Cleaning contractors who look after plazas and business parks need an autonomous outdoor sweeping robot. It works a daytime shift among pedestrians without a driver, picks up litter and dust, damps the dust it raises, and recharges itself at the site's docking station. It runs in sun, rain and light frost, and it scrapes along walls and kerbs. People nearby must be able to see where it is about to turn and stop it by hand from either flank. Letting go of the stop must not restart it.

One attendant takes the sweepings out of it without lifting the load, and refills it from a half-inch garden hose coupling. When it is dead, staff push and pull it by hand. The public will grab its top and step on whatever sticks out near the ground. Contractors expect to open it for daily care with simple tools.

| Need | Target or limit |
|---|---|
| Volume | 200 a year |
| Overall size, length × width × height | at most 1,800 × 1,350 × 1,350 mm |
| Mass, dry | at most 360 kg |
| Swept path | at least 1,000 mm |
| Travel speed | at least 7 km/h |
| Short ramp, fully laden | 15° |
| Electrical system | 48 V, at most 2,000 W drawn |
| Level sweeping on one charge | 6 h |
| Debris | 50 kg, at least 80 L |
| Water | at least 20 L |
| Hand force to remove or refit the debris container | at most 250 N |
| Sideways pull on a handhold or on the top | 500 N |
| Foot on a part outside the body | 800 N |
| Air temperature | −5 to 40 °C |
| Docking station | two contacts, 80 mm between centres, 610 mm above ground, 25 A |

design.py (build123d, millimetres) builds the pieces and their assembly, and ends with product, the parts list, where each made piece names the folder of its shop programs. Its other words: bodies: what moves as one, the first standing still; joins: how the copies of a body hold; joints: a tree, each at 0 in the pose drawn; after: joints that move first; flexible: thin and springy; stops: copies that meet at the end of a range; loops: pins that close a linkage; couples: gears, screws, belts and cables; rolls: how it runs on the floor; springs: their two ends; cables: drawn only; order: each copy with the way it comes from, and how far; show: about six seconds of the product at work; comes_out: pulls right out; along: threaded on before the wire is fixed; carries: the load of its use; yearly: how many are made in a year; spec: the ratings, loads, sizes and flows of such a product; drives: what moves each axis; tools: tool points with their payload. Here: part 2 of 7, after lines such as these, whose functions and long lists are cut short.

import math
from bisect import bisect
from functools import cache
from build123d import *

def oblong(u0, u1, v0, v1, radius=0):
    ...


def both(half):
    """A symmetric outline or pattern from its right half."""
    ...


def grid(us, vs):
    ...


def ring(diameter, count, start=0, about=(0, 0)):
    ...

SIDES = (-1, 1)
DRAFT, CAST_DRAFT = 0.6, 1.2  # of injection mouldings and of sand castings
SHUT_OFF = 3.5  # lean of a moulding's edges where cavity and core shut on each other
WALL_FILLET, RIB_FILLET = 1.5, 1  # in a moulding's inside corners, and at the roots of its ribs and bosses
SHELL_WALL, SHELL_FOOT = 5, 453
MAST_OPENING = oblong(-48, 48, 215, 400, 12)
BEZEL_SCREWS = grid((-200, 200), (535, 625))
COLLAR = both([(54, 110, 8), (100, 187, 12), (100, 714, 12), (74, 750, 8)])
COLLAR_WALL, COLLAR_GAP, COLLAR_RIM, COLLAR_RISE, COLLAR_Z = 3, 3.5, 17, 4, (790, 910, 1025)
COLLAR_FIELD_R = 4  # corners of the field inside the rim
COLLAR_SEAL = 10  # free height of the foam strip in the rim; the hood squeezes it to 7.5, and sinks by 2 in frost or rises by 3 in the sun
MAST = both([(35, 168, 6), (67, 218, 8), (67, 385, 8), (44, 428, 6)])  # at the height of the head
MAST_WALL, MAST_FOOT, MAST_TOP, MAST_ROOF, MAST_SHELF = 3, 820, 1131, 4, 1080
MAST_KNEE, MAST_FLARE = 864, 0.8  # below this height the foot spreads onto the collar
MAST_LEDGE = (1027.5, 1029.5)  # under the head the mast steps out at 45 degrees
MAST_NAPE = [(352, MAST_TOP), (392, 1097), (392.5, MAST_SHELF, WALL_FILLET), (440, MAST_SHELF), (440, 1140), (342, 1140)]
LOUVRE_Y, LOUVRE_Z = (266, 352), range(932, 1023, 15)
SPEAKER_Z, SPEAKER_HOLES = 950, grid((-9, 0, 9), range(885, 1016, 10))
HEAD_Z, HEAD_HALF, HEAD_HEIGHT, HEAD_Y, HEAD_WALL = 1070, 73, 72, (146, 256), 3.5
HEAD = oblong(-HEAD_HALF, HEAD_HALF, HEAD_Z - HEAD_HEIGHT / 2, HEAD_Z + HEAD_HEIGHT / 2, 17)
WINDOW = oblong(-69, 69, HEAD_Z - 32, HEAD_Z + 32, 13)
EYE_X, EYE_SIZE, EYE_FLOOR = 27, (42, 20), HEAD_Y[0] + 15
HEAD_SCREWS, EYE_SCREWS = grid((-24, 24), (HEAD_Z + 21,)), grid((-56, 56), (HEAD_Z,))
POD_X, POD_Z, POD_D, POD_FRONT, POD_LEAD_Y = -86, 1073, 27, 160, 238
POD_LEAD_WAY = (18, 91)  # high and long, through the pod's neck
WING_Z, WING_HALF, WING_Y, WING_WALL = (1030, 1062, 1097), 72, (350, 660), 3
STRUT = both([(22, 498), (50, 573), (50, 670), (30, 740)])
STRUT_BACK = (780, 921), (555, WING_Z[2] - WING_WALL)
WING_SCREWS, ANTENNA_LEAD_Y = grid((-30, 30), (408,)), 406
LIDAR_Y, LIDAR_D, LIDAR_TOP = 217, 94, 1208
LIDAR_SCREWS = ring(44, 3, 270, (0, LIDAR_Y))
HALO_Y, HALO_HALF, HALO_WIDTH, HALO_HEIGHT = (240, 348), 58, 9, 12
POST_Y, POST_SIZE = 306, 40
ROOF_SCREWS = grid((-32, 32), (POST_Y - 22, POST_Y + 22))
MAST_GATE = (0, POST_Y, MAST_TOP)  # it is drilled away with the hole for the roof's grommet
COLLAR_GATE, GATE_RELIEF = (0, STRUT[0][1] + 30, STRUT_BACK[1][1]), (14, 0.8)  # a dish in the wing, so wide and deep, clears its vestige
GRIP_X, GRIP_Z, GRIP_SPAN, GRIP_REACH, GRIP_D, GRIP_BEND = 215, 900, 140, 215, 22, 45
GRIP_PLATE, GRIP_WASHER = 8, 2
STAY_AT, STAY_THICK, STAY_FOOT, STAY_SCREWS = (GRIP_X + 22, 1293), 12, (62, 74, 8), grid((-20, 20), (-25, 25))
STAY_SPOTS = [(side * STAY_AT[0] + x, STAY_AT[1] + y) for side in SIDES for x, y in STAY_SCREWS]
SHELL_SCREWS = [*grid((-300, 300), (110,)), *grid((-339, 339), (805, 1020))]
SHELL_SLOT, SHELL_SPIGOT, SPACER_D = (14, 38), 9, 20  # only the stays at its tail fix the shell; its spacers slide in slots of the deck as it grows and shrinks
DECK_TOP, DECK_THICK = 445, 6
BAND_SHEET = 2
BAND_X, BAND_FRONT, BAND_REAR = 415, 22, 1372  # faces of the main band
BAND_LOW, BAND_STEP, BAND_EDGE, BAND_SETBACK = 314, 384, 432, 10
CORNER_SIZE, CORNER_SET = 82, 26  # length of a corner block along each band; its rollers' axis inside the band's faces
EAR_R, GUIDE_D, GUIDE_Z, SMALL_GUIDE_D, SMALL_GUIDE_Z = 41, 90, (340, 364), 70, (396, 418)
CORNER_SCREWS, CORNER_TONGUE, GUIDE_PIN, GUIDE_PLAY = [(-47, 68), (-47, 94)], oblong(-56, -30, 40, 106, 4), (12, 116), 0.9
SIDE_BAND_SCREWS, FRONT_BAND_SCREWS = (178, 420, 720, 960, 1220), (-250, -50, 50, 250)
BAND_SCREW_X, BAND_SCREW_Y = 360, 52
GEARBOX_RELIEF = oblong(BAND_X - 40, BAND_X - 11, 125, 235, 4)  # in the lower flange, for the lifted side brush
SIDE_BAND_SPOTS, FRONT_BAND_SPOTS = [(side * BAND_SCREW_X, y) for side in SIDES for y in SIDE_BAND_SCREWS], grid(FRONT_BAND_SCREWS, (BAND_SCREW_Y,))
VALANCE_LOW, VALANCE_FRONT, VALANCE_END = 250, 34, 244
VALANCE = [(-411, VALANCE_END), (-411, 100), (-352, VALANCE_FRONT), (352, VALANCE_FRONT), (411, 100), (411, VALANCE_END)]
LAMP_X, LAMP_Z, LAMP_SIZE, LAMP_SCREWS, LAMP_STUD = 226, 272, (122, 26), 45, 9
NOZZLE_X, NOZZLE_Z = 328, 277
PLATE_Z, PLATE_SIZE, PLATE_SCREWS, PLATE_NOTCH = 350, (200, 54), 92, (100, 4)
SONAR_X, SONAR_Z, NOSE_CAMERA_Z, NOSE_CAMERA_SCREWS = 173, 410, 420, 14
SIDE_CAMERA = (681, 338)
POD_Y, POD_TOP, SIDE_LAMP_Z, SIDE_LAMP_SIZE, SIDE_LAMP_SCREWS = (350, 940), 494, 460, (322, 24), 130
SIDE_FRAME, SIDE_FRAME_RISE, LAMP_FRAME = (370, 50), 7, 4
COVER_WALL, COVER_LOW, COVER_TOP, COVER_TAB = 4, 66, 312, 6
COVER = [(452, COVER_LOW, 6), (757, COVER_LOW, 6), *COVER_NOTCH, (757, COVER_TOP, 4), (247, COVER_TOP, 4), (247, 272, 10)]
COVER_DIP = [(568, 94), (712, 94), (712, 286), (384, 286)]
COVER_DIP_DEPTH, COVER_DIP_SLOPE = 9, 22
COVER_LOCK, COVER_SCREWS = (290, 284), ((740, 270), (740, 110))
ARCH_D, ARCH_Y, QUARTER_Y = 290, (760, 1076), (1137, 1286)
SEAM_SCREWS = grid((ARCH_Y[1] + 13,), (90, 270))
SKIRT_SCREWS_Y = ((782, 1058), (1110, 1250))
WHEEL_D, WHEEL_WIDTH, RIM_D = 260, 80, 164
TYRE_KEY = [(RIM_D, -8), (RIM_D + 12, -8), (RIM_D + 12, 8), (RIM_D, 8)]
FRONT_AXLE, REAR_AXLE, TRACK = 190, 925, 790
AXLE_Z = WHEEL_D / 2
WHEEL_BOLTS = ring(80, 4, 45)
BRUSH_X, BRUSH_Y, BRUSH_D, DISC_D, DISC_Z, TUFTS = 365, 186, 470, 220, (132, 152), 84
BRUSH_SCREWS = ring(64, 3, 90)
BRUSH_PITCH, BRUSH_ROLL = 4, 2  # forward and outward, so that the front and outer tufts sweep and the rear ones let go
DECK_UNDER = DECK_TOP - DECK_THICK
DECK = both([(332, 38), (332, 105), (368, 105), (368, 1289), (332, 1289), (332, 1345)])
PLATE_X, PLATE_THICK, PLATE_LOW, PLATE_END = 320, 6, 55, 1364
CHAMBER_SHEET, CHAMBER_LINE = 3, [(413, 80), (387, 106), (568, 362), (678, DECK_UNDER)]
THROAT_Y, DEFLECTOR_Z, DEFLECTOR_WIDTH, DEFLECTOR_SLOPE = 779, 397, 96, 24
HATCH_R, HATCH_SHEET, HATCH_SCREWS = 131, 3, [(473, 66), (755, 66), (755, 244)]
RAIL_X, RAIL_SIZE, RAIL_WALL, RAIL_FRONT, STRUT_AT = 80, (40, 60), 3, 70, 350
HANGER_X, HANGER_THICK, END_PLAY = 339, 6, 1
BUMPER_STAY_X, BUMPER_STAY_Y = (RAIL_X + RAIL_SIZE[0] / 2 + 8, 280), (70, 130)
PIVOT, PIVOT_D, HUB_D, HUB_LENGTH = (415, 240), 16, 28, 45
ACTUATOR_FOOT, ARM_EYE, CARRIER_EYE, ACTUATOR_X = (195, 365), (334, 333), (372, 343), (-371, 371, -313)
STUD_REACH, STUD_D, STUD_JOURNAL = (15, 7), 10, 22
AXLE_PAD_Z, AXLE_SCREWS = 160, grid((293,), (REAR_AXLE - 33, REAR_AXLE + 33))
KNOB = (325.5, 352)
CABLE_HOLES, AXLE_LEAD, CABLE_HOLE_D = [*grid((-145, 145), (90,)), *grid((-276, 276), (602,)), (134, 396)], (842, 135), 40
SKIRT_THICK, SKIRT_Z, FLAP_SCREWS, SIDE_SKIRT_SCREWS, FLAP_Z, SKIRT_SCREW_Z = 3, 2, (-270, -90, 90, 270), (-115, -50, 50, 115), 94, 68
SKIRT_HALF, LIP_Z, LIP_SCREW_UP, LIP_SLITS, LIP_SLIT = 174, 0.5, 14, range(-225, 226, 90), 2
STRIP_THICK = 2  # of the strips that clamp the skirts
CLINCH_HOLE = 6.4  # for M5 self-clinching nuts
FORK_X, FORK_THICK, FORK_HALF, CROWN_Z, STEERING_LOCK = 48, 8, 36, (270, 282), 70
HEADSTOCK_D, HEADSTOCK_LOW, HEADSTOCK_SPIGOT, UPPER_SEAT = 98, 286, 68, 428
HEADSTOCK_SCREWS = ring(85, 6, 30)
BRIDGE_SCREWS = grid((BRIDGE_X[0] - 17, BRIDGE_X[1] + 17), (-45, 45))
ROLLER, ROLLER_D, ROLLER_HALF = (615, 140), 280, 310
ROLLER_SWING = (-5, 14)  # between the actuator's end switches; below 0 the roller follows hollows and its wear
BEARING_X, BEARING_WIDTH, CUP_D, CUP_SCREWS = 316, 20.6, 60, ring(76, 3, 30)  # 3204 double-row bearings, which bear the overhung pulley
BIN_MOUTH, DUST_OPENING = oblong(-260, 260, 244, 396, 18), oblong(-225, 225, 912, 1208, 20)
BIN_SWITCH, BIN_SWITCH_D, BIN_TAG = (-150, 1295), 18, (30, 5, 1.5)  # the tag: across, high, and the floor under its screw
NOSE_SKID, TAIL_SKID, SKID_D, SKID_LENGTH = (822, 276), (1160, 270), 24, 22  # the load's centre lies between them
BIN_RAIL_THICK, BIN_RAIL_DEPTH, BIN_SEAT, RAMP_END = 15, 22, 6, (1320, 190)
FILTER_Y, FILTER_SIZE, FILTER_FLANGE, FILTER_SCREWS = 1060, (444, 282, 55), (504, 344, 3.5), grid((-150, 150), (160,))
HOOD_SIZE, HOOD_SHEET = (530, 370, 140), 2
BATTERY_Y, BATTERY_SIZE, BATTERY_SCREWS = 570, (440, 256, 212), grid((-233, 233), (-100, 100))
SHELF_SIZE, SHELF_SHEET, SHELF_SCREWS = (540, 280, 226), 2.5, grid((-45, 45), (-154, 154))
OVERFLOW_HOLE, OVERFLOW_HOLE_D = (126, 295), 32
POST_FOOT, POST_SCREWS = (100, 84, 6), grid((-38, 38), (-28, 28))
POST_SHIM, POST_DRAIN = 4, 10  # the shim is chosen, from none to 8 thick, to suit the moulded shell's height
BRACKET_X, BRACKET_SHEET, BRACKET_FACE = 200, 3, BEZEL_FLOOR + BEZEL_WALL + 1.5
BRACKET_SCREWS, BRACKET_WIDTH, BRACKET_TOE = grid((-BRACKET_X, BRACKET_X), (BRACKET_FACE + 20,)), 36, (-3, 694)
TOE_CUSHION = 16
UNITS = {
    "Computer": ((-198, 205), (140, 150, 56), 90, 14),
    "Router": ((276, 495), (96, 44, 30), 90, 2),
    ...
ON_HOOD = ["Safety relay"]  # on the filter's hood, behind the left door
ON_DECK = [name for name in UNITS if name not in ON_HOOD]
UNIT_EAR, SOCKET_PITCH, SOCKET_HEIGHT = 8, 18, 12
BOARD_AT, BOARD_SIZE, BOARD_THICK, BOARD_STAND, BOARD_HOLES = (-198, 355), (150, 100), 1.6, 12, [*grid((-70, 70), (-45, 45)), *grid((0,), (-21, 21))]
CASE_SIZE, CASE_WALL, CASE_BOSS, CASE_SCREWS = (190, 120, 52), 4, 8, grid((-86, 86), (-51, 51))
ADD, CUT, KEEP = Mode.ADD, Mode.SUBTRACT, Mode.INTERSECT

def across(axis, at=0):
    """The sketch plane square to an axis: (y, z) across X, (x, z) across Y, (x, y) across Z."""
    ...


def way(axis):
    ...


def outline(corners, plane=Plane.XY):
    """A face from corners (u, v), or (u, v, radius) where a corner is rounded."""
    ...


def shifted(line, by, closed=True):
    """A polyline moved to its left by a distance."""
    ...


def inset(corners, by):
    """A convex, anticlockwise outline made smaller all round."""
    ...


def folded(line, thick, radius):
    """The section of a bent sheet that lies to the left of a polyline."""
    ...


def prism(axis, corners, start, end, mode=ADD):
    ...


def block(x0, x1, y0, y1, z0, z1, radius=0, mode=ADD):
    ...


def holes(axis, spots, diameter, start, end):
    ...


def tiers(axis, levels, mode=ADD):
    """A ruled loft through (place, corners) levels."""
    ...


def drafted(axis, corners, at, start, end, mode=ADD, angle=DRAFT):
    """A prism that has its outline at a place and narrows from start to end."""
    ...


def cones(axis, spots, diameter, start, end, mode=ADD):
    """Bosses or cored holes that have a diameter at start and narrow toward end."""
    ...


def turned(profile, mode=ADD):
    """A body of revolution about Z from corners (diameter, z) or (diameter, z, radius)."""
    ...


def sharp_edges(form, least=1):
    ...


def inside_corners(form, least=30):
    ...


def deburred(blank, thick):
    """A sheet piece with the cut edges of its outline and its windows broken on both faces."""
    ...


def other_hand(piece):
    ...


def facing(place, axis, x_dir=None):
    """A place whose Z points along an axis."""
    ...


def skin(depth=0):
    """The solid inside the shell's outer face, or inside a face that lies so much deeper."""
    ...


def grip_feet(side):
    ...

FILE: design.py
# ---------------------------------------------------------------- mast
@cache
def hood_form(lift):
    """What lies under the hood's centre strip, or under a face so much higher."""
    with BuildPart() as form:
        add(skin(-lift))
        block(-130, 130, 80, 790, 770, 1030, mode=KEEP)
    return form.part


def strut_form(depth=0):
    """The wing's strut, or what lies so much inside it."""
    (back, low), (front, high) = STRUT_BACK
    with BuildPart() as form:
        drafted("Z", inset(STRUT, depth), 1000, low - 20, high + 5)
        prism("X", inset([(450, low - 40), (back, low - 40), (back, low), (front, high), (450, high)], depth), -60, 60, KEEP)
        if depth:
            fillet(form.edges().filter_by(lambda edge: edge.center().Z > low), WALL_FILLET)
    return form.part


def collar_rim(depth, lift):
    """The raised rim round the collar, or the groove that lies so much inside it."""
    (low, middle, high), hood = COLLAR_Z, hood_form(lift)
    field = [(x, y, COLLAR_FIELD_R) for x, y, _ in inset(COLLAR, COLLAR_RIM)]
    with BuildPart() as rim:
        drafted("Z", inset(COLLAR, depth), middle, low, high)
        drafted("Z", inset(field, -depth), middle, high, low, CUT)
        add(hood, mode=KEEP)
        if depth:
            fillet(sharp_edges(rim.part, 30).filter_by(lambda edge: edge.center().Z > low + 1), WALL_FILLET)
    return rim.part


def collar_hollows():
    return hood_form(COLLAR_GAP), collar_rim(COLLAR_WALL, COLLAR_GAP + COLLAR_RISE), strut_form(COLLAR_WALL)


def make_collar():
    """The plate round the mast's foot, with the wing's strut."""
    (low, middle, high), top = COLLAR_Z, COLLAR_GAP + COLLAR_WALL
    hood, raised, hollows = hood_form(top), (collar_rim(0, top + COLLAR_RISE), strut_form()), collar_hollows()
    with BuildPart() as collar:
        drafted("Z", inset(COLLAR, COLLAR_WALL / 2), middle, low, high)
        add(hood, mode=KEEP)
        for part in raised:
            add(part)
        fillet(inside_corners(collar.part).filter_by(lambda edge: edge.center().Z > low + 1), WALL_FILLET)
        for hollow in hollows:
            add(hollow, mode=CUT)
        drafted("Z", MAST_OPENING, middle, high, low, CUT)
    return collar.part


def make_collar_seal():
    roof = COLLAR_GAP + COLLAR_RISE
    groove, hood = collar_rim(COLLAR_WALL + 0.5, roof), hood_form(roof - COLLAR_SEAL)
    with BuildPart() as seal:
        add(groove)
        add(hood, mode=CUT)
    return seal.part


def mast_inset(z):
    return (z - HEAD_Z) * math.tan(math.radians(DRAFT)) - MAST_FLARE * max(MAST_KNEE - z, 0) - max(MAST_LEDGE[1] - max(z, MAST_LEDGE[0]), 0)


def on_mast(x, z, depth=0):
    """A place on the mast's front face, or so deep behind it, its Z pointing inward."""
    return facing((x, MAST[0][1] + mast_inset(z) + depth, z), Vector(REARWARD).rotate(Axis.X, -DRAFT))


def mast_form(grown=0):
    with BuildPart() as form:
        tiers("Z", [(z + grown / 3 * (z < MAST_TOP), inset(MAST, mast_inset(z) - grown)) for z in (MAST_FOOT, MAST_KNEE, *MAST_LEDGE, MAST_TOP)])
    return form.part


def mast_hollow():
    inside = mast_form(-MAST_WALL)
    with BuildPart() as hollow:
        add(inside)
        block(-80, 80, 150, 440, MAST_TOP - MAST_ROOF, MAST_TOP + 1, mode=CUT)
        prism("X", shifted(MAST_NAPE, -MAST_WALL), -80, 80, CUT)
        roof = [edge for edge in sharp_edges(hollow.part) if edge.bounding_box().min.Z > HEAD_Z]
        fillet(roof, WALL_FILLET)
    return hollow.part


def mast_moulding():
    hood, hollow, edge = hood_form(COLLAR_GAP + COLLAR_WALL), mast_hollow(), 2.5
    front = MAST[0][1]
    with BuildPart() as cover:
        tiers("Z", [(z, inset(MAST, mast_inset(z) + edge * (z == MAST_TOP))) for z in (MAST_FOOT, MAST_KNEE, *MAST_LEDGE, MAST_TOP - edge, MAST_TOP)])
        prism("X", MAST_NAPE, -80, 80, CUT)
        for side, z in grid(SIDES, LOUVRE_Z):
            wall = MAST[1][0] - mast_inset(z)
            tiers("X", [(side * (wall - 0.5), oblong(*LOUVRE_Y, z - 2, z + 5)), (side * (wall + 4), oblong(LOUVRE_Y[0] + 1, LOUVRE_Y[1] - 1, z - 1.6, z))])
            prism("X", oblong(LOUVRE_Y[0] + 4, LOUVRE_Y[1] - 4, z - 7, z - 3), side * (wall - 5), side * (wall + 1), CUT)
        add(hollow, mode=CUT)
        holes("Y", SPEAKER_HOLES, 3, front - 5, front + 5)
        prism("Y", oblong(-29, 29, HEAD_Z - 20, HEAD_Z + 14, 3), front - 5, front + 5, CUT)
        for spots, diameter in ((LIDAR_SCREWS, 4.5), (ROOF_SCREWS, 5.5), ([(0, LIDAR_Y)], 16), (WING_SCREWS, 4.5), ([(0, ANTENNA_LEAD_Y)], 10)):
            holes("Z", spots, diameter, MAST_SHELF - 5, MAST_TOP)
        add(hood, mode=CUT)
    return cover.part


def mast_drillings():
    """Holes for the head's screws, for their driver in the nape, for the camera's lead and for the roof's grommet."""
    screws, nape = [on_mast(*spot) for spot in HEAD_SCREWS], MAST_NAPE[2][0] - MAST[0][1]
    return [*((screw * Rot(X=180), 3.8) for screw in screws), *((screw * Pos(Z=nape), 8) for screw in screws), (facing((-MAST[1][0], POD_LEAD_Y, POD_Z), LEFT), 10), (Pos(MAST_GATE), 16)]


def make_mast_cover():
    moulding = mast_moulding()
    with BuildPart() as cover:
        add(moulding)
        for place, diameter in mast_drillings():
            with Locations(place):
                Cylinder(diameter / 2, 2 * MAST_WALL + 3, mode=CUT)
    return cover.part


def head_hollow():
    """The room behind the head's floor, the notch for the mast and the way for the camera's lead."""
    (flank, corner, _), back, mast = MAST[1], HEAD_Y[1] + 1, mast_form(0.3)
    lean, slope = (math.tan(math.radians(angle)) for angle in (SHUT_OFF, DRAFT))
    with BuildPart() as hollow:
        drafted("Y", inset(HEAD, HEAD_WALL), HEAD_Y[0], back, EYE_FLOOR + 3)
        fillet(hollow.faces().sort_by(Axis.Y)[0].edges(), WALL_FILLET)
        add(mast)
        prism("Z", both([(flank + 0.7 + (y - corner) * lean, y) for y in (corner - 3, back)]), HEAD_Z - HEAD_HEIGHT, HEAD_Z + HEAD_HEIGHT)
        high, long = POD_LEAD_WAY
        tiers("Y", [(back - run, oblong(POD_X + 2 + run * lean, -flank, POD_Z - high / 2 + run * slope, POD_Z + high / 2 - run * slope)) for run in (0, long)])
    return hollow.part


def pod_bore():
    with BuildPart() as bore:
        cones("Y", [(POD_X, POD_Z)], 20.2, POD_FRONT - 1, HEAD_Y[1] - HEAD_WALL)
        fillet(bore.faces().sort_by(Axis.Y)[-1].edges(), WALL_FILLET)
    return bore.part


def make_head():
    (front, back), hollow, bore, mast = HEAD_Y, head_hollow(), pod_bore(), mast_form()
    flare = (back - front) * math.tan(math.radians(DRAFT))
    with BuildPart() as head:
        tiers("Y", [(front, inset(HEAD, 1)), (front + 1.5, HEAD), (back, inset(HEAD, -flare))])
        cones("Y", [(POD_X, POD_Z)], POD_D + 2 * flare, back, POD_FRONT)
        drafted("Y", oblong(POD_X, 1 - HEAD_HALF, POD_Z - 11.5, POD_Z + 11.5), back, back, POD_FRONT + 2)
        fillet(inside_corners(head.part).filter_by(lambda edge: edge.center().X > -HEAD_HALF - flare), RIB_FILLET)
        add(hollow, mode=CUT)
        add(bore, mode=CUT)
        drafted("Y", WINDOW, front + 5, front - 1, front + 5, CUT)
        drafted("Y", inset(WINDOW, 1.3), front + 5, front + 4, EYE_FLOOR, CUT)
        fillet(inside_corners(head.part).filter_by_position(Axis.Y, EYE_FLOOR - 0.1, EYE_FLOOR + 0.1), WALL_FILLET)
        prism("Y", oblong(-50, 50, HEAD_Z - 14, HEAD_Z + 14, 3), EYE_FLOOR - 1, EYE_FLOOR + 4, CUT)
        cones("Y", EYE_SCREWS, 6, EYE_FLOOR + 2, EYE_FLOOR + 11)
        cones("Y", HEAD_SCREWS, 7.5, EYE_FLOOR + 1, front + 7)
        cones("Y", HEAD_SCREWS, 7.5, EYE_FLOOR + 2, MAST[0][1] + 1)
        add(mast, mode=CUT)
        cones("Y", EYE_SCREWS, 2.4, EYE_FLOOR - 1, EYE_FLOOR + 12, CUT)
        cones("Y", HEAD_SCREWS, 3, front + 6, MAST[0][1] + 2, CUT)
    return head.part


def eye_outline(side, play=0):
    return oblong(side * EYE_X - EYE_SIZE[0] / 2 - play, side * EYE_X + EYE_SIZE[0] / 2 + play, -EYE_SIZE[1] / 2 - play, EYE_SIZE[1] / 2 + play, 3 + play)


def make_window():
    with BuildPart() as window:
        prism("Z", [(x, z - HEAD_Z, r) for x, z, r in inset(WINDOW, 0.3)], 0, 3)
        for side in SIDES:
            prism("Z", eye_outline(side, 0.05), 0, 3, CUT)
    return window.part


def make_eye_diffuser():
    with BuildPart() as diffuser:
        prism("Z", eye_outline(0), 0, 3)
    return diffuser.part


def wing_form(depth=0):
    """The wing's outside, or what lies so much inside it; that is open to the front."""
    (low, edge, high), (front, end) = WING_Z, WING_Y
    plan = inset(both([(WING_HALF, front - 3 * depth), (WING_HALF, end - 30), (WING_HALF - 22, end)]), depth)
    foot, eaves = low - 20, high - 9
    rake = (eaves - foot) * math.tan(math.radians(SHUT_OFF)) - 1
    with BuildPart() as form:
        tiers("Z", [(foot, [(x, y - rake * (y < front)) for x, y in inset(plan, -1)]), (eaves, plan), (high, inset(plan, 4))])
        prism("X", inset([(front - 30, low - 30), (end + 34, low - 30), (end + 34, edge - 23), (end - 34, high), (front - 30, high)], depth), -80, 80, KEEP)
    return form.part


def wing_hollow():
    """The room inside and under the wing, the notch for the mast, and the dish over the collar's gate."""
    (low, edge, high), (front, end), inside, outside = WING_Z, WING_Y, wing_form(WING_WALL), wing_form()
    with BuildPart() as hollow:
        add(inside)
        fillet([corner for corner in sharp_edges(hollow.part) if corner.center().Y > front + 10 and corner.center().Z > low], WALL_FILLET)
        drafted("Z", oblong(-MAST[1][0] - 0.3, MAST[1][0] + 0.3, front - 8, MAST_NAPE[2][0] + 0.3), high, edge, high)
        add(outside, mode=KEEP)
        wide, deep = GATE_RELIEF
        with Locations(COLLAR_GATE):
            Cone(wide / 2, wide / 2 - 3 * deep, deep, align=(Align.CENTER, Align.CENTER, Align.MIN))
        prism("X", [(front - 40, low - 50), (end + 40, low - 50), (end + 40, edge), (468, edge), (420, low), (372, low), (front - 11, low + 24), (front - 40, low + 24)], -110, 110)
    return hollow.part


def make_wing():
    """The antenna's roof behind the mast."""
    (low, edge, high), outside, hollow = WING_Z, wing_form(), wing_hollow()
    (half, nose), roof = STRUT[0], high - WING_WALL
    with BuildPart() as wing:
        add(outside)
        add(hollow, mode=CUT)
        for side in SIDES:
            gusset = ((low - 15, nose - 2, nose - 0.2, 0.8), (edge, nose - 40, nose + 0.3, 1.3), (roof + 1, nose - 40.5, nose + 0.7, 1.7))
            tiers("Z", [(z, oblong(side * (half - 2) - thick, side * (half - 2) + thick, start, end)) for z, start, end, thick in gusset])
        cones("Z", WING_SCREWS, 8.6, roof + 1, MAST_SHELF)
        fillet(inside_corners(wing.part, 80).filter_by_position(Axis.Z, roof - 0.1, roof + 0.1), RIB_FILLET)
        cones("Z", WING_SCREWS, 3.5, MAST_SHELF - 1, roof, CUT)
    return wing.part


def make_halo():
    """The blue light guide behind the lidar."""
    (front, back), inner = HALO_Y, HALO_HALF - HALO_WIDTH
    with BuildPart() as halo:
        prism("Z", [(HALO_HALF, front, 2), (HALO_HALF, back, 18), (-HALO_HALF, back, 18), (-HALO_HALF, front, 2), (-inner, front, 2), (-inner, back - HALO_WIDTH, 9), (inner, back - HALO_WIDTH, 9), (inner, front, 2)], 0, HALO_HEIGHT)
    return halo.part


def make_grip():
    """A rear grab handle, bent from bar."""
    with BuildPart() as grip:
        with BuildLine(Plane.YZ) as path:
            FilletPolyline((0, 0), (0, GRIP_REACH), (GRIP_SPAN, GRIP_REACH), (GRIP_SPAN, 0), radius=GRIP_BEND)
        with BuildSketch():
            Circle(GRIP_D / 2)
        sweep(path=path.line)
        holes("Z", [(0, 0), (0, GRIP_SPAN)], 8, 0, 20)
        holes("Z", [(0, 0), (0, GRIP_SPAN)], 6.8, 0, 25)
    return grip.part


def make_grip_plate():
    """Inside the shell's wall; it takes a side pull on the grip across to the stay."""
    with BuildPart() as plate:
        block(-37, 37, -14, GRIP_SPAN + 24, 0, GRIP_PLATE, 10)
        holes("Z", [(0, 0), (0, GRIP_SPAN)], 9, 0, GRIP_PLATE)
    return plate.part


def make_grip_stay():
    """Takes a grip's load from its plate down to the deck."""
    top, knee = (tuple((grip_feet(1)[0] * Pos(0, down, -SHELL_WALL - GRIP_PLATE)).position)[1:] for down in (-8, GRIP_SPAN + 18))
    y, half, sole = STAY_AT[1], STAY_FOOT[1] / 2 - 6, DECK_TOP + STAY_FOOT[2]
    with BuildPart() as stay:
        prism("X", [(y - half, sole), (y + half, sole), knee, top, (top[0] - 18, top[1] - 3, 8), (knee[0] - 52, knee[1], 100)], 0, STAY_THICK)
    return stay.part


def make_stay_foot():
    wide, long, thick = STAY_FOOT
    with BuildPart() as foot:
        block(-wide / 2, wide / 2, -long / 2, long / 2, 0, thick, 5)
        holes("Z", STAY_SCREWS, 6, 0, thick)
    return foot.part


# ---------------------------------------------------------------- bumper band
def band_line(shelf, back):
    """The outer face of a band from its lower flange up to the deck, as (distance outside its main face, z)."""
    top = DECK_TOP + BAND_SHEET
    return [(-22, BAND_LOW), (0, BAND_LOW), (0, BAND_STEP), (-BAND_SETBACK, BAND_STEP + BAND_SETBACK), *([(-BAND_SETBACK, BAND_EDGE), (-shelf, top)] if shelf else [(-BAND_SETBACK, top)]), (-back, top)]


def front_band_blank():
    half = BAND_X - CORNER_SIZE - 1
    with BuildPart() as band:
        prism("X", [(BAND_FRONT - u, z, r) for u, z, r in folded(band_line(0, 42), BAND_SHEET, BAND_SHEET)], -half, half)
        holes("Z", FRONT_BAND_SPOTS, CLINCH_HOLE, DECK_TOP, DECK_TOP + BAND_SHEET)
        holes("Y", grid((-PLATE_SCREWS, PLATE_SCREWS), (PLATE_Z,)), 4.5, 0, 40)
        holes("Y", grid((-SONAR_X, SONAR_X), (SONAR_Z,)), 16, 0, 40)
        holes("Y", grid((-NOSE_CAMERA_SCREWS, NOSE_CAMERA_SCREWS), (NOSE_CAMERA_Z,)), 4.5, 0, 40)
        holes("Y", [(0, NOSE_CAMERA_Z)], 10, 0, 40)
    return band.part


def make_front_band():
    return deburred(front_band_blank(), BAND_SHEET)


@cache
def side_band_right_blank():
    with BuildPart() as band:
        prism("Y", [(BAND_X + u, z, r) for u, z, r in folded(band_line(42, 63), BAND_SHEET, BAND_SHEET)], BAND_FRONT + CORNER_SIZE + 1, BAND_REAR - CORNER_SIZE - 1)
        holes("Z", grid((BAND_SCREW_X,), SIDE_BAND_SCREWS), 5.5, DECK_TOP, DECK_TOP + BAND_SHEET)
        holes("Z", grid((BAND_X - 14,), sum(SKIRT_SCREWS_Y, ())), 3.9, BAND_LOW, BAND_LOW + BAND_SHEET)
        holes("X", [SIDE_CAMERA], 16.5, BAND_X - BAND_SHEET, BAND_X)
        prism("Z", GEARBOX_RELIEF, BAND_LOW, BAND_LOW + BAND_SHEET, CUT)
    return band.part


def make_side_band_right():
    return deburred(side_band_right_blank(), BAND_SHEET)


def side_band_left_blank():
    return other_hand(side_band_right_blank())


def make_side_band_left():
    return deburred(side_band_left_blank(), BAND_SHEET)


def valance_blank():
    with BuildPart() as valance:
        prism("Z", folded(VALANCE, BAND_SHEET, BAND_SHEET), VALANCE_LOW, BAND_LOW)
        prism("X", [(165, VALANCE_LOW), (VALANCE_END, VALANCE_LOW), (VALANCE_END, VALANCE_LOW + 22)], -BAND_X, BAND_X, CUT)
        for side in SIDES:
            holes("Y", grid((side * LAMP_X - LAMP_SCREWS, side * LAMP_X + LAMP_SCREWS), (LAMP_Z,)), 4.5, 0, 40)
            holes("Y", [(side * LAMP_X, LAMP_Z), (side * NOZZLE_X, NOZZLE_Z)], 10.2, 0, 40)
    return valance.part


def make_valance():
    return deburred(valance_blank(), BAND_SHEET)


def lamp_pod_blank():
    """The raised fascia of a side lamp: Z outward, Y up from the band's upper edge."""
    half, high = (POD_Y[1] - POD_Y[0]) / 2, POD_TOP - BAND_EDGE
    with BuildPart() as pod:
        prism("Y", folded([(half + 30, -30), (half, 0), (-half, 0), (-half - 30, -30)], BAND_SHEET, BAND_SHEET), 0, high)
        for side in SIDES:
            wing = Pos(side * half, 0, 0) * Rot(Y=side * 45)
            for corners in ([(3, -1), (3, 0), (44, 14), (44, -1)], [(3, high + 1), (3, high), (44, 27), (44, high + 1)]):
                extrude(wing * outline([(side * u, v) for u, v in corners]), 4, both=True, mode=CUT)
        holes("Z", grid((-SIDE_LAMP_SCREWS, SIDE_LAMP_SCREWS), (SIDE_LAMP_Z - BAND_EDGE,)), 4.5, -BAND_SHEET, 0)
        holes("Z", [(0, SIDE_LAMP_Z - BAND_EDGE)], 10, -BAND_SHEET, 0)
    return pod.part


def make_lamp_pod():
    return deburred(lamp_pod_blank(), BAND_SHEET)


def make_side_lamp_frame():
    (long, high), (inner_long, inner_high) = SIDE_FRAME, SIDE_LAMP_SIZE
    opening = inset(oblong(-inner_long / 2, inner_long / 2, -inner_high / 2, inner_high / 2), -0.5)
    with BuildPart() as frame:
        base = oblong(-long / 2, long / 2, -high / 2, high / 2)
        tiers("Z", [(0, base), (2, base), (SIDE_FRAME_RISE, inset(opening, -2))])
        prism("Z", opening, 0, SIDE_FRAME_RISE, CUT)
    return frame.part


def make_bumper_lamp_frame():
    long, high = LAMP_SIZE
    return seal_frame(inset(oblong(-long / 2, long / 2, -high / 2, high / 2, 1), -0.3), LAMP_FRAME, LAMP_FRAME)


@cache
def corner_form():
    """A corner casting without the slots for its rollers; it is parted at the band's step."""
    slope = math.tan(math.radians(CAST_DRAFT))

    def level(z, back, ear):
        draft = abs(z - BAND_STEP) * slope
        face, end, ear = CORNER_SET - back - draft, CORNER_SET - CORNER_SIZE + draft, ear - draft
        return z, [(end, -face), (end + 8, -face), (-ear * 0.3, -ear, ear * 0.8), (ear, -ear, ear * 0.94), (ear, ear * 0.3, ear * 0.8), (face, -end - 8), (face, -end), (end, -end)]

    with BuildPart() as form:
        tiers("Z", [level(BAND_LOW, 3, EAR_R - 13), level(BAND_LOW + 14, 0, EAR_R), level(BAND_STEP, 0, EAR_R), level(BAND_STEP + BAND_SETBACK, BAND_SETBACK, EAR_R - 3),
                    level(BAND_EDGE, BAND_SETBACK, EAR_R - 3), level(DECK_TOP + BAND_SHEET, 21, EAR_R - 25)])
        drafted("Z", CORNER_TONGUE, BAND_STEP, BAND_STEP, DECK_TOP - DECK_THICK, angle=CAST_DRAFT)
    return form.part


def corner_slots():
    reach = GUIDE_D / 2 + 2
    with BuildPart() as slots:
        for low, high in (GUIDE_Z, SMALL_GUIDE_Z):
            prism("Z", [(-reach, -60, 5), (60, -60, 5), (60, reach, 5), (-reach, reach, reach)], low - GUIDE_PLAY, high + GUIDE_PLAY)
        fillet(slots.edges().filter_by(Plane.XY), 2.5)
    return slots.part


def make_corner_block_a():
    form, slots, under = corner_form(), corner_slots(), DECK_TOP - DECK_THICK
    with BuildPart() as corner:
        add(form)
        add(slots, mode=CUT)
        holes("Z", CORNER_SCREWS, 8, under - 18, under)
        holes("Z", CORNER_SCREWS, 6.8, under - 23, under)
        holes("Z", [(0, 0)], GUIDE_PIN[0], BAND_LOW, BAND_LOW + GUIDE_PIN[1] + 5)
    return corner.part


def make_corner_block_b():
    return other_hand(make_corner_block_a())


def make_identity_plate():
    (x, y), notch, deep = (size / 2 for size in PLATE_SIZE), PLATE_NOTCH[0] / 2, PLATE_NOTCH[1]
    with BuildPart() as plate:
        prism("Z", both([(notch - deep, deep - y, 1), (notch, -y, 1), (x, -y, 2), (x, y, 2), (notch, y, 1), (notch - deep, y - deep, 1)]), 0, 1.5)
        holes("Z", grid((-PLATE_SCREWS, PLATE_SCREWS), (0,)), 4.5, 0, 1.5)
    return plate.part


def cover_form(grown=0):
    """What the roller cover's inner face encloses; grown by the wall, its outer face."""
    face, back = BAND_X - COVER_WALL + grown, (COVER_WALL - grown) * COVER_DIP_DEPTH / COVER_DIP_SLOPE / 2
    with BuildPart() as form:
        block(face - 30, face, 220, 790, 40, 340)
        tiers("X", [(face - COVER_DIP_DEPTH, inset(COVER_DIP, COVER_DIP_SLOPE - back)), (face, inset(COVER_DIP, -back))], CUT)
    return form.part


@cache
def make_roller_cover_right():
    outer, inner = cover_form(COVER_WALL), cover_form()
    with BuildPart() as cover:
        prism("X", COVER, BAND_X - 20, BAND_X)
        add(outer, mode=KEEP)
        add(inner, mode=CUT)
        holes("X", [COVER_LOCK], 8, BAND_X - COVER_WALL, BAND_X)
        holes("X", COVER_SCREWS, 11, BAND_X - COVER_WALL, BAND_X)
    return cover.part


def make_roller_cover_left():
    return other_hand(make_roller_cover_right())


def skirt_panel(shape, screws, spots, diameter):
    """A flat lower cover that hangs from the side band by its flange."""
    with BuildPart() as panel:
        prism("Y", folded([(BAND_X, COVER_LOW), (BAND_X, BAND_LOW), (BAND_X - 23, BAND_LOW)], BAND_SHEET, BAND_SHEET), shape[0][0], max(y for y, *_ in shape))
        prism("X", shape, BAND_X - 30, BAND_X, KEEP)
        holes("X", spots, diameter, BAND_X - BAND_SHEET, BAND_X)
        holes("Z", grid((BAND_X - 14,), screws), 5.5, BAND_LOW - BAND_SHEET, BAND_LOW)
    return panel.part


@cache
def arch_panel_right_blank():
    return skirt_panel([(ARCH_Y[0], COVER_LOW), (ARCH_Y[1], COVER_LOW), (ARCH_Y[1], BAND_LOW), (ARCH_Y[0], BAND_LOW)], SKIRT_SCREWS_Y[0], [(REAR_AXLE, AXLE_Z)], ARCH_D)


def make_arch_panel_right():
    return deburred(arch_panel_right_blank(), BAND_SHEET)


def arch_panel_left_blank():
    return other_hand(arch_panel_right_blank())


def make_arch_panel_left():
    return deburred(arch_panel_left_blank(), BAND_SHEET)


@cache
def make_quarter_panel_right():
    front = ARCH_Y[1] + 2
    return skirt_panel([(front, COVER_LOW), (QUARTER_Y[0], COVER_LOW), (QUARTER_Y[1], BAND_LOW - 16), (QUARTER_Y[1], BAND_LOW), (front, BAND_LOW)], SKIRT_SCREWS_Y[1], SEAM_SCREWS, 5.5)


def make_quarter_panel_left():
    return other_hand(make_quarter_panel_right())


def make_seam_strap():
    """Welded behind the arch panel's edge; the quarter panel is screwed to it."""
    with BuildPart() as strap:
        prism("X", oblong(ARCH_Y[1] - 6, ARCH_Y[1] + 24, COVER_LOW + 8, BAND_LOW - 28, 3), 0, BAND_SHEET)
        holes("X", SEAM_SCREWS, 3.9, 0, BAND_SHEET)
    return strap.part

GUIDE_ROLLER, SMALL_GUIDE_ROLLER = ([(GUIDE_PIN[0] + 0.3, 0), (d, 0, 5), (d, high - low, 5), (GUIDE_PIN[0] + 0.3, high - low)] for d, (low, high) in ((GUIDE_D, GUIDE_Z), (SMALL_GUIDE_D, SMALL_GUIDE_Z)))
GUIDE_KNURL, GUIDE_SEAT, GUIDE_JOURNAL = 16, GUIDE_PIN[0] + 0.06, GUIDE_PIN[0] - 0.06
GUIDE_SPINDLE = [(0, 0), (GUIDE_SEAT - 1, 0), (GUIDE_SEAT, 0.5), (GUIDE_SEAT, GUIDE_KNURL), (GUIDE_JOURNAL, GUIDE_KNURL + 0.5), (GUIDE_JOURNAL, GUIDE_PIN[1] - 1), (GUIDE_JOURNAL - 2, GUIDE_PIN[1]), (0, GUIDE_PIN[1])]


def make_guide_pin():
    """Its lower end is knurled, and bites in the block's lowest ear; the thread takes a puller."""
    with BuildPart() as spindle:
        turned(GUIDE_SPINDLE)
        holes("Z", [(0, 0)], 6, 0, 10)
        holes("Z", [(0, 0)], 5, 0, 14)
    return spindle.part


def make_guide_roller():
    with BuildPart() as roller:
        turned(GUIDE_ROLLER)
    return roller.part


def make_small_guide_roller():
    with BuildPart() as roller:
        turned(SMALL_GUIDE_ROLLER)
    return roller.part


# ---------------------------------------------------------------- wheels and side brushes, bought
def make_tyre():
    half = WHEEL_WIDTH / 2
    grooves = [corner for z in (-18, 0, 18) for corner in ((WHEEL_D, z - 1.5), (WHEEL_D - 8, z - 1), (WHEEL_D - 8, z + 1), (WHEEL_D, z + 1.5))]
    wall = [(RIM_D, half - 6), (RIM_D + 8, half - 1), (WHEEL_D - 44, half - 1), (WHEEL_D - 42, half), (WHEEL_D, half, 13)]
    with BuildPart() as tyre:
        turned([*((c[0], -c[1], *c[2:]) for c in wall), *grooves, *wall[::-1], *TYRE_KEY[::-1]])
    return tyre.part


def make_rear_rim():
    half = WHEEL_WIDTH / 2 - 6
    with BuildPart() as rim:
        turned([(46, 14), (108, 14), (130, -4), (RIM_D - 8, -4), (RIM_D - 8, -half), (RIM_D, -half), *TYRE_KEY, (RIM_D, half), (RIM_D - 14, half), (RIM_D - 20, 0), (133, 0), (111, 18), (46, 18)])
        holes("Z", WHEEL_BOLTS, 11, 14, 18)
    return rim.part


def make_front_rim():
    """Seats for two 6204 bearings, 47 x 14, bored N7."""
    half = WHEEL_WIDTH / 2 - 6
    side = [(41, half - 14), (46.98, half - 14), (46.98, half), (62, half), (70, half - 10), (RIM_D - 22, half - 14), (RIM_D - 14, half), (RIM_D, half)]
    with BuildPart() as rim:
        turned([*((d, -z) for d, z in side), *TYRE_KEY, *side[::-1]])
    return rim.part


def make_brush_disc():
    low, high = DISC_Z
    with BuildPart() as disc:
        turned([(26, low + 8), (DISC_D - 30, low + 8), (DISC_D - 30, low), (DISC_D, low), (DISC_D, high - 7, 4), (DISC_D - 90, high), (26, high)])
        holes("Z", BRUSH_SCREWS, 6, low + 8, high)
    return disc.part


def make_bristles():
    """The cone of tufts; on its tilted spindle it touches the floor ahead and outboard."""
    def tufts(diameter, depth):
        turns = ((0, diameter - 2 * depth), (0.24, diameter), (0.76, diameter))
        return [ring(d, 1, (k + share) * 360 / TUFTS)[0] for k in range(TUFTS) for share, d in turns]

    sole = (BRUSH_D - 80) / 2 * math.tan(math.radians(math.hypot(BRUSH_PITCH, BRUSH_ROLL)))
    with BuildPart() as bristles:
        tiers("Z", [(0, tufts(BRUSH_D + 70, 30)), (DISC_Z[0], tufts(DISC_D - 4, 5))])
        turned([(BRUSH_D - 130, sole), (BRUSH_D - 80, sole), (BRUSH_D, 26), (BRUSH_D, DISC_Z[0]), (DISC_D - 28, DISC_Z[0])], KEEP)
    return bristles.part


# ---------------------------------------------------------------- chassis
def round_about(circles):
    """Corners of the outline that wraps circles (u, v, radius), listed anticlockwise."""
    def normal(a, b):
        return math.atan2(b[1] - a[1], b[0] - a[0]) - math.acos((a[2] - b[2]) / math.dist(a[:2], b[:2]))

    corners = []
    for before, here, after in zip(circles[-1:] + circles[:-1], circles, circles[1:] + circles[:1]):
        start = normal(before, here)
        step = (normal(here, after) - start) % math.tau / 4
        corners += [(*ring(2 * here[2] / math.cos(step), 1, math.degrees(start + k * step), here)[0], here[2]) for k in (1, 3)]
    return corners


def around(centre, spots):
    return [(centre[0] + u, centre[1] + v) for u, v in spots]


def swung(point, angle):
    """Where a point (y, z) lies once it has turned about the cross shaft."""
    return tuple(Vector(*PIVOT) + (Vector(*point) - Vector(*PIVOT)).rotate(Axis.Z, angle))[:2]


def unit_place(name):
    centre, _, turn, _ = UNITS[name]
    return Pos(*centre, DECK_TOP + HOOD_SIZE[2] * (name in ON_HOOD)) * Rot(Z=turn)


def unit_screws(names):
    return [tuple((unit_place(name) * Pos(side * (UNITS[name][1][0] / 2 + UNIT_EAR), 0)).position)[:2] for name in names for side in SIDES]


def corner_screws():
    return [(side * (BAND_X - CORNER_SET + u), y + toward * v) for y, toward in ((BAND_FRONT + CORNER_SET, 1), (BAND_REAR - CORNER_SET, -1)) for side in SIDES for u, v in CORNER_SCREWS]


def make_deck():
    stem = (0, FRONT_AXLE)
    drillings = {
        5: [*unit_screws(ON_DECK), *around(stem, BRIDGE_SCREWS), *around((0, BATTERY_Y), SHELF_SCREWS), *SIDE_BAND_SPOTS],
        5.5: FRONT_BAND_SPOTS + around(BOARD_AT, CASE_SCREWS),
        6: [*around((0, POST_Y), POST_SCREWS), *around((0, BATTERY_Y), BATTERY_SCREWS), *around((0, FILTER_Y), FILTER_SCREWS)],
        6.6: [*around(stem, HEADSTOCK_SCREWS), *STAY_SPOTS],
        9: corner_screws(),
        POST_DRAIN: [(0, POST_Y)],
        BIN_SWITCH_D: [BIN_SWITCH],
        OVERFLOW_HOLE_D: [OVERFLOW_HOLE],
        CABLE_HOLE_D: CABLE_HOLES,
        HEADSTOCK_SPIGOT + 0.3: [stem],
    }
    with BuildPart() as deck:
        prism("Z", DECK, DECK_UNDER, DECK_TOP)
        prism("Z", DUST_OPENING, DECK_UNDER, DECK_TOP, CUT)
        for diameter, spots in drillings.items():
            holes("Z", spots, diameter, DECK_UNDER, DECK_TOP)
        with BuildSketch(across("Z", DECK_UNDER)):
            with Locations(*SHELL_SCREWS):
                RectangleRounded(*SHELL_SLOT, SHELL_SPIGOT / 2)
        extrude(amount=DECK_THICK, mode=CUT)
    return deck.part


def side_plate_blank():
    """Side of the roller chamber and guide of the bin; the roller is drawn out through its arch, which bends the tufts a little."""
    edge = shifted(CHAMBER_LINE, CHAMBER_SHEET + 1, False)
    slot = 26
    shape = [(edge[0][0] + edge[0][1] - PLATE_LOW, PLATE_LOW, 5), (REAR_AXLE - slot, PLATE_LOW, 5), (REAR_AXLE - slot, AXLE_PAD_Z, 5), (REAR_AXLE + slot, AXLE_PAD_Z, 5), (REAR_AXLE + slot, PLATE_LOW, 5),
             (QUARTER_Y[0] - 10, PLATE_LOW, 10), (QUARTER_Y[1], 326, 10), (PLATE_END, 326), (PLATE_END, KNOB[1] - 7), (PLATE_END - 8, KNOB[1] - 7, 3), (PLATE_END - 8, KNOB[1] + 7, 3), (PLATE_END, KNOB[1] + 7), (PLATE_END, 378), (DECK[5][1], 378, 5), (DECK[5][1], DECK_UNDER), (edge[3][0] - 2, DECK_UNDER), edge[2], (*edge[1], 5)]
    with BuildPart() as plate:
        prism("X", shape, 0, PLATE_THICK)
        prism("X", oblong(ROLLER[0] - HATCH_R, ROLLER[0] + HATCH_R, -HATCH_R, ROLLER[1] + HATCH_R, HATCH_R), 0, PLATE_THICK, CUT)
        holes("X", HATCH_SCREWS, 6, 0, PLATE_THICK)
        holes("X", [AXLE_LEAD], CABLE_HOLE_D, 0, PLATE_THICK)
    return plate.part


def make_side_plate():
    return deburred(side_plate_blank(), PLATE_THICK)


def lip_place():
    """On the hood's lowest face, which slopes down toward the roller, in the row of the front flap's screws; Y runs up that face."""
    edge, knee = (Vector(0, *corner) for corner in CHAMBER_LINE[:2])
    up = (knee - edge).normalized()
    return facing(edge + up * LIP_SCREW_UP, way("X").cross(up))


def make_chamber_hood():
    with BuildPart() as hood:
        prism("X", folded(CHAMBER_LINE[::-1], CHAMBER_SHEET, CHAMBER_SHEET), -PLATE_X, PLATE_X)
        with Locations(*(lip_place() * Pos(x) for x in FLAP_SCREWS)):
            Cylinder(CLINCH_HOLE / 2, 3 * CHAMBER_SHEET, mode=CUT)
    return hood.part


def throat_plate_blank():
    """Rear wall of the roller chamber, with a window onto the bin's mouth."""
    with BuildPart() as plate:
        prism("Y", oblong(-PLATE_X, PLATE_X, CHAMBER_LINE[0][1], DECK_UNDER), THROAT_Y, THROAT_Y + CHAMBER_SHEET)
        prism("Y", BIN_MOUTH, THROAT_Y, THROAT_Y + CHAMBER_SHEET, CUT)
        holes("Y", grid(FLAP_SCREWS, (FLAP_Z,)), CLINCH_HOLE, THROAT_Y, THROAT_Y + CHAMBER_SHEET)
    return plate.part


def make_throat_plate():
    return deburred(throat_plate_blank(), CHAMBER_SHEET)


def make_deflector():
    """Turns what the roller throws up the hood down into the window."""
    with BuildPart() as deflector:
        block(-PLATE_X, PLATE_X, -DEFLECTOR_WIDTH, 0, 0, CHAMBER_SHEET)
    return deflector.part


def roller_hatch_blank():
    """Shuts the side plate's arch and carries the skirt and the cover's posts."""
    low, high = ROLLER_SWING
    with BuildPart() as hatch:
        prism("X", round_about([(*HATCH_SCREWS[0], 11), (*HATCH_SCREWS[1], 11), (HATCH_SCREWS[2][0] - 11, COVER_SCREWS[0][1], 22), (*ROLLER, HATCH_R + 12)]), 0, HATCH_SHEET)
        prism("X", round_about([(*swung(ROLLER, angle), CUP_D / 2 + 5) for angle in (low, (low + high) / 2, high)]), 0, HATCH_SHEET, CUT)
        holes("X", HATCH_SCREWS, 6.6, 0, HATCH_SHEET)
        holes("X", grid([ROLLER[0] + y for y in SIDE_SKIRT_SCREWS], (SKIRT_SCREW_Z,)), CLINCH_HOLE, 0, HATCH_SHEET)
    return hatch.part


def make_roller_hatch():
    return deburred(roller_hatch_blank(), HATCH_SHEET)


def box_tube(axis, width, height, start, end, wall=RAIL_WALL):
    prism(axis, oblong(-width / 2, width / 2, -height / 2, height / 2, wall * 1.5), start, end)
    prism(axis, oblong(wall - width / 2, width / 2 - wall, wall - height / 2, height / 2 - wall, wall / 2), start, end, CUT)


def rail_end():
    """Where a nose rail's axis meets the chamber's roof, and the mitre there."""
    (y0, z0), (y1, z1) = CHAMBER_LINE[2:]
    slope = (y1 - y0) / (z1 - z0)
    return y0 + (DECK_UNDER - RAIL_SIZE[1] / 2 - z0) * slope, slope


def make_nose_rail():
    (end, slope), high = rail_end(), RAIL_SIZE[1] / 2
    with BuildPart() as rail:
        box_tube("Y", *RAIL_SIZE, RAIL_FRONT, end + high * slope)
        prism("X", [(RAIL_FRONT, -high), (end - high * slope, -high), (end + high * slope, high), (RAIL_FRONT, high)], -30, 30, KEEP)
    return rail.part


def make_nose_strut():
    with BuildPart() as strut:
        box_tube("X", RAIL_SIZE[0], RAIL_SIZE[0], RAIL_X + RAIL_SIZE[0] / 2, HANGER_X)
    return strut.part


def make_bumper_stay():
    """Backs the front band and the valance, and takes a push on them to the deck; the band's lower flange lies in its notch."""
    (front, back), band, valance, low = BUMPER_STAY_Y, BAND_FRONT + BAND_SHEET + 0.5, VALANCE_FRONT + BAND_SHEET + 0.5, VALANCE_LOW + 6
    notch = [(band, BAND_LOW + 6, 2), (band + 24, BAND_LOW + 6, 3), (band + 24, BAND_LOW - 5, 3), (valance, BAND_LOW - 5, 2)]
    with BuildPart() as stay:
        prism("X", [(valance, low, 2), (valance + 22, low, 8), (back, DECK_UNDER - 30, 20), (back, DECK_UNDER), (front, DECK_UNDER), (front, BAND_STEP + 16, 10), (band, BAND_STEP - 4, 2), *notch], 0, PLATE_THICK)
    return stay.part


def make_hanger():
    """Carries the cross shaft and the foot of an actuator."""
    (y, z), (foot_y, foot_z) = PIVOT, ACTUATOR_FOOT
    with BuildPart() as hanger:
        prism("X", [(foot_y - 22, DECK_UNDER), (foot_y - 22, foot_z - 14, 14), (y - 6, z - 26, 20), (y + 34, z - 2, 20), (385, 330, 20), (385, DECK_UNDER)], 0, HANGER_THICK)
        holes("X", [PIVOT], PIVOT_D + 0.25, 0, HANGER_THICK)
        holes("X", [ACTUATOR_FOOT], STUD_D + 0.3, 0, HANGER_THICK)
    return hanger.part


def stud_profile(reach):
    """Welded by its spigot; an actuator's eye runs on the journal, behind an E-clip."""
    groove, d = reach + STUD_JOURNAL, STUD_D
    return [(0, -2.8), (d - 1, -2.8), (d, -2.3), (d, 0), (16, 0), (16, reach), (d, reach), (d, groove), (8, groove), (8, groove + 1.1), (d, groove + 1.1), (d, groove + 3.5), (d - 1, groove + 4), (0, groove + 4)]


def make_foot_stud():
    with BuildPart() as stud:
        turned(stud_profile(STUD_REACH[0]))
    return stud.part


def make_lever_stud():
    with BuildPart() as stud:
        turned(stud_profile(STUD_REACH[1]))
    return stud.part


def make_axle_block():
    x = AXLE_SCREWS[0][0]
    with BuildPart() as pad:
        block(x - 27, PLATE_X, -50, 50, 0, 10)
        holes("Z", [(x, y - REAR_AXLE) for x, y in AXLE_SCREWS], 8, 0, 10)
    return pad.part


def bin_rail_blank():
    """Each skid rests on a short seat. Drawn off these, the bin sinks clear of its top seal, and the ramp sets it down on its wheels."""
    (front, high), (rear, level) = ((y + BIN_SEAT, z - SKID_D / 2) for y, z in (NOSE_SKID, TAIL_SKID))
    (end, low), under = RAMP_END, level - BIN_RAIL_DEPTH
    top = [(end, low, 3), (rear, level, 10), (front + 18, level, 10), (front, high, 10), (front - 26, high, 3)]
    with BuildPart() as rail:
        prism("X", [(front - 26, under, 3), (rear - 5, under, 10), (end - 32, low - 10, 10), (end, low - 10, 3), *top], 0, BIN_RAIL_THICK)
    return rail.part


def make_bin_rail():
    return deburred(bin_rail_blank(), BIN_RAIL_THICK)


COVER_SEAT = BAND_X - COVER_WALL - PLATE_X - PLATE_THICK - HATCH_SHEET
COVER_POST = [(0, 0), (15, 0), (16, 0.5), (16, COVER_SEAT), (10, COVER_SEAT), (10, COVER_SEAT + COVER_WALL), (0, COVER_SEAT + COVER_WALL)]


def make_cover_post():
    """Its nose passes through the cover, so that the screw clamps on steel."""
    end = COVER_POST[-1][1]
    with BuildPart() as post:
        turned(COVER_POST)
        holes("Z", [(0, 0)], 6, end - 17, end)
        holes("Z", [(0, 0)], 5, end - 21, end)
    return post.part


def make_cover_tab():
    with BuildPart() as tab:
        prism("Z", both([(15, -14, 6), (15, BAND_LOW - COVER_LOCK[1])]), 0, COVER_TAB)
        holes("Z", [(0, 0)], 6, 0, COVER_TAB)
    return tab.part


def make_knob_lug():
    with BuildPart() as lug:
        block(-6.5, 6.5, -26, 26, 0, 6)
        holes("Z", [(0, 0)], 6, 0, 6)
    return lug.part


def make_bezel_bracket():
    """Stands on the shell's foot and bears behind its nose, so that the bezel moves with the shell."""
    face, foot, (toe, top) = BRACKET_FACE, SHELL_FOOT + SHELL_WALL, BRACKET_TOE
    with BuildPart() as bracket:
        prism("X", folded([(toe, top), (face, top), (face, foot), (face + 33, foot)], BRACKET_SHEET, BRACKET_SHEET), -BRACKET_WIDTH / 2, BRACKET_WIDTH / 2)
        holes("Y", [(0, z) for x, z in BEZEL_SCREWS if x > 0], 7, face, face + BRACKET_SHEET)
        holes("Z", [(0, BRACKET_SCREWS[0][1])], CLINCH_HOLE, foot, foot + BRACKET_SHEET)
    return bracket.part


def make_toe_cushion():
    with BuildPart() as cushion:
        prism("X", oblong(-7, 8, -2, BRACKET_SHEET + 2, 1.5), -TOE_CUSHION / 2, TOE_CUSHION / 2)
        block(-TOE_CUSHION, TOE_CUSHION, 0, 8, 0, BRACKET_SHEET, mode=CUT)
    return cushion.part


def strip(half, low, high, thick, spots):
    """A flat strip with a row of clearance holes for M5 on its X axis."""
    with BuildPart() as flat:
        block(-half, half, low, high, 0, thick, 2)
        holes("Z", grid(spots, (0,)), 5.5, 0, thick)
    return flat.part


def make_flap():
    return strip(PLATE_X - 2, SKIRT_Z - FLAP_Z, 12, SKIRT_THICK, FLAP_SCREWS)


def make_front_flap():
    """Trails on the floor at 45 degrees: litter wedges under it and lifts a panel, while grit from the roller presses it down and glances up."""
    seat = Plane(lip_place())
    low = (LIP_Z - (seat.origin + seat.z_dir * SKIRT_THICK).Z) / seat.y_dir.Z
    blank = strip(PLATE_X - 2, low, 12, SKIRT_THICK, FLAP_SCREWS)
    with BuildPart() as flap:
        add(blank)
        for x in LIP_SLITS:
            block(x - LIP_SLIT / 2, x + LIP_SLIT / 2, low - LIP_SLIT, -LIP_SCREW_UP, 0, SKIRT_THICK, LIP_SLIT / 2, CUT)
    return flap.part


def flap_strip_blank():
    return strip(PLATE_X - 20, -10, 10, STRIP_THICK, FLAP_SCREWS)


def make_flap_strip():
    return deburred(flap_strip_blank(), STRIP_THICK)


def make_side_skirt():
    """Its tongue lies in the side plate's arch."""
    low, shoulder, half = SKIRT_Z - SKIRT_SCREW_Z, PLATE_LOW - 2 - SKIRT_SCREW_Z, SKIRT_HALF
    with BuildPart() as skirt:
        prism("Z", both([(half, low, 2), (half, shoulder, 2), (HATCH_R - 3, shoulder, 2), (HATCH_R - 3, 10, 2)]), 0, SKIRT_THICK)
        holes("Z", grid(SIDE_SKIRT_SCREWS, (0,)), 5.5, 0, SKIRT_THICK)
    return skirt.part


def make_side_skirt_strip():
    return strip(HATCH_R - 4, -10, 10, STRIP_THICK, SIDE_SKIRT_SCREWS)


# ---------------------------------------------------------------- rear wheels
REAR_HUB = [(27, -23), (48, -23), (50, -22), (50, 4), (102, 4), (104, 5), (104, 13), (102, 14), (45.8, 14), (45.8, 19), (43.8, 20), (27, 20), (25, 19), (25, -22)]


def keyway(bore, width, depth, start, end):
    """A hub's keyway toward +X, DIN 6885."""
    block(0, bore / 2 + depth, -width / 2, width / 2, start, end, mode=CUT)


def key_seat(shaft, width, depth, start, end):
    """A shaft's key seat toward +X, DIN 6885."""
    prism("X", oblong(-width / 2, width / 2, start, end, width / 2), shaft / 2 - depth, shaft / 2 + 1, CUT)


def make_rear_hub():
    with BuildPart() as hub:
        turned(REAR_HUB)
        keyway(25, 8, 3.3, -23, 20)
        holes("Z", WHEEL_BOLTS, 10, 4, 14)
    return hub.part


# ---------------------------------------------------------------- steering
def make_fork_crown():
    half = FORK_X + FORK_THICK
    with BuildPart() as crown:
        block(-half - 5, half + 5, -FORK_HALF, FORK_HALF, *CROWN_Z, 5)
        holes("Z", [(0, 0)], 28.3, *CROWN_Z)
    return crown.part
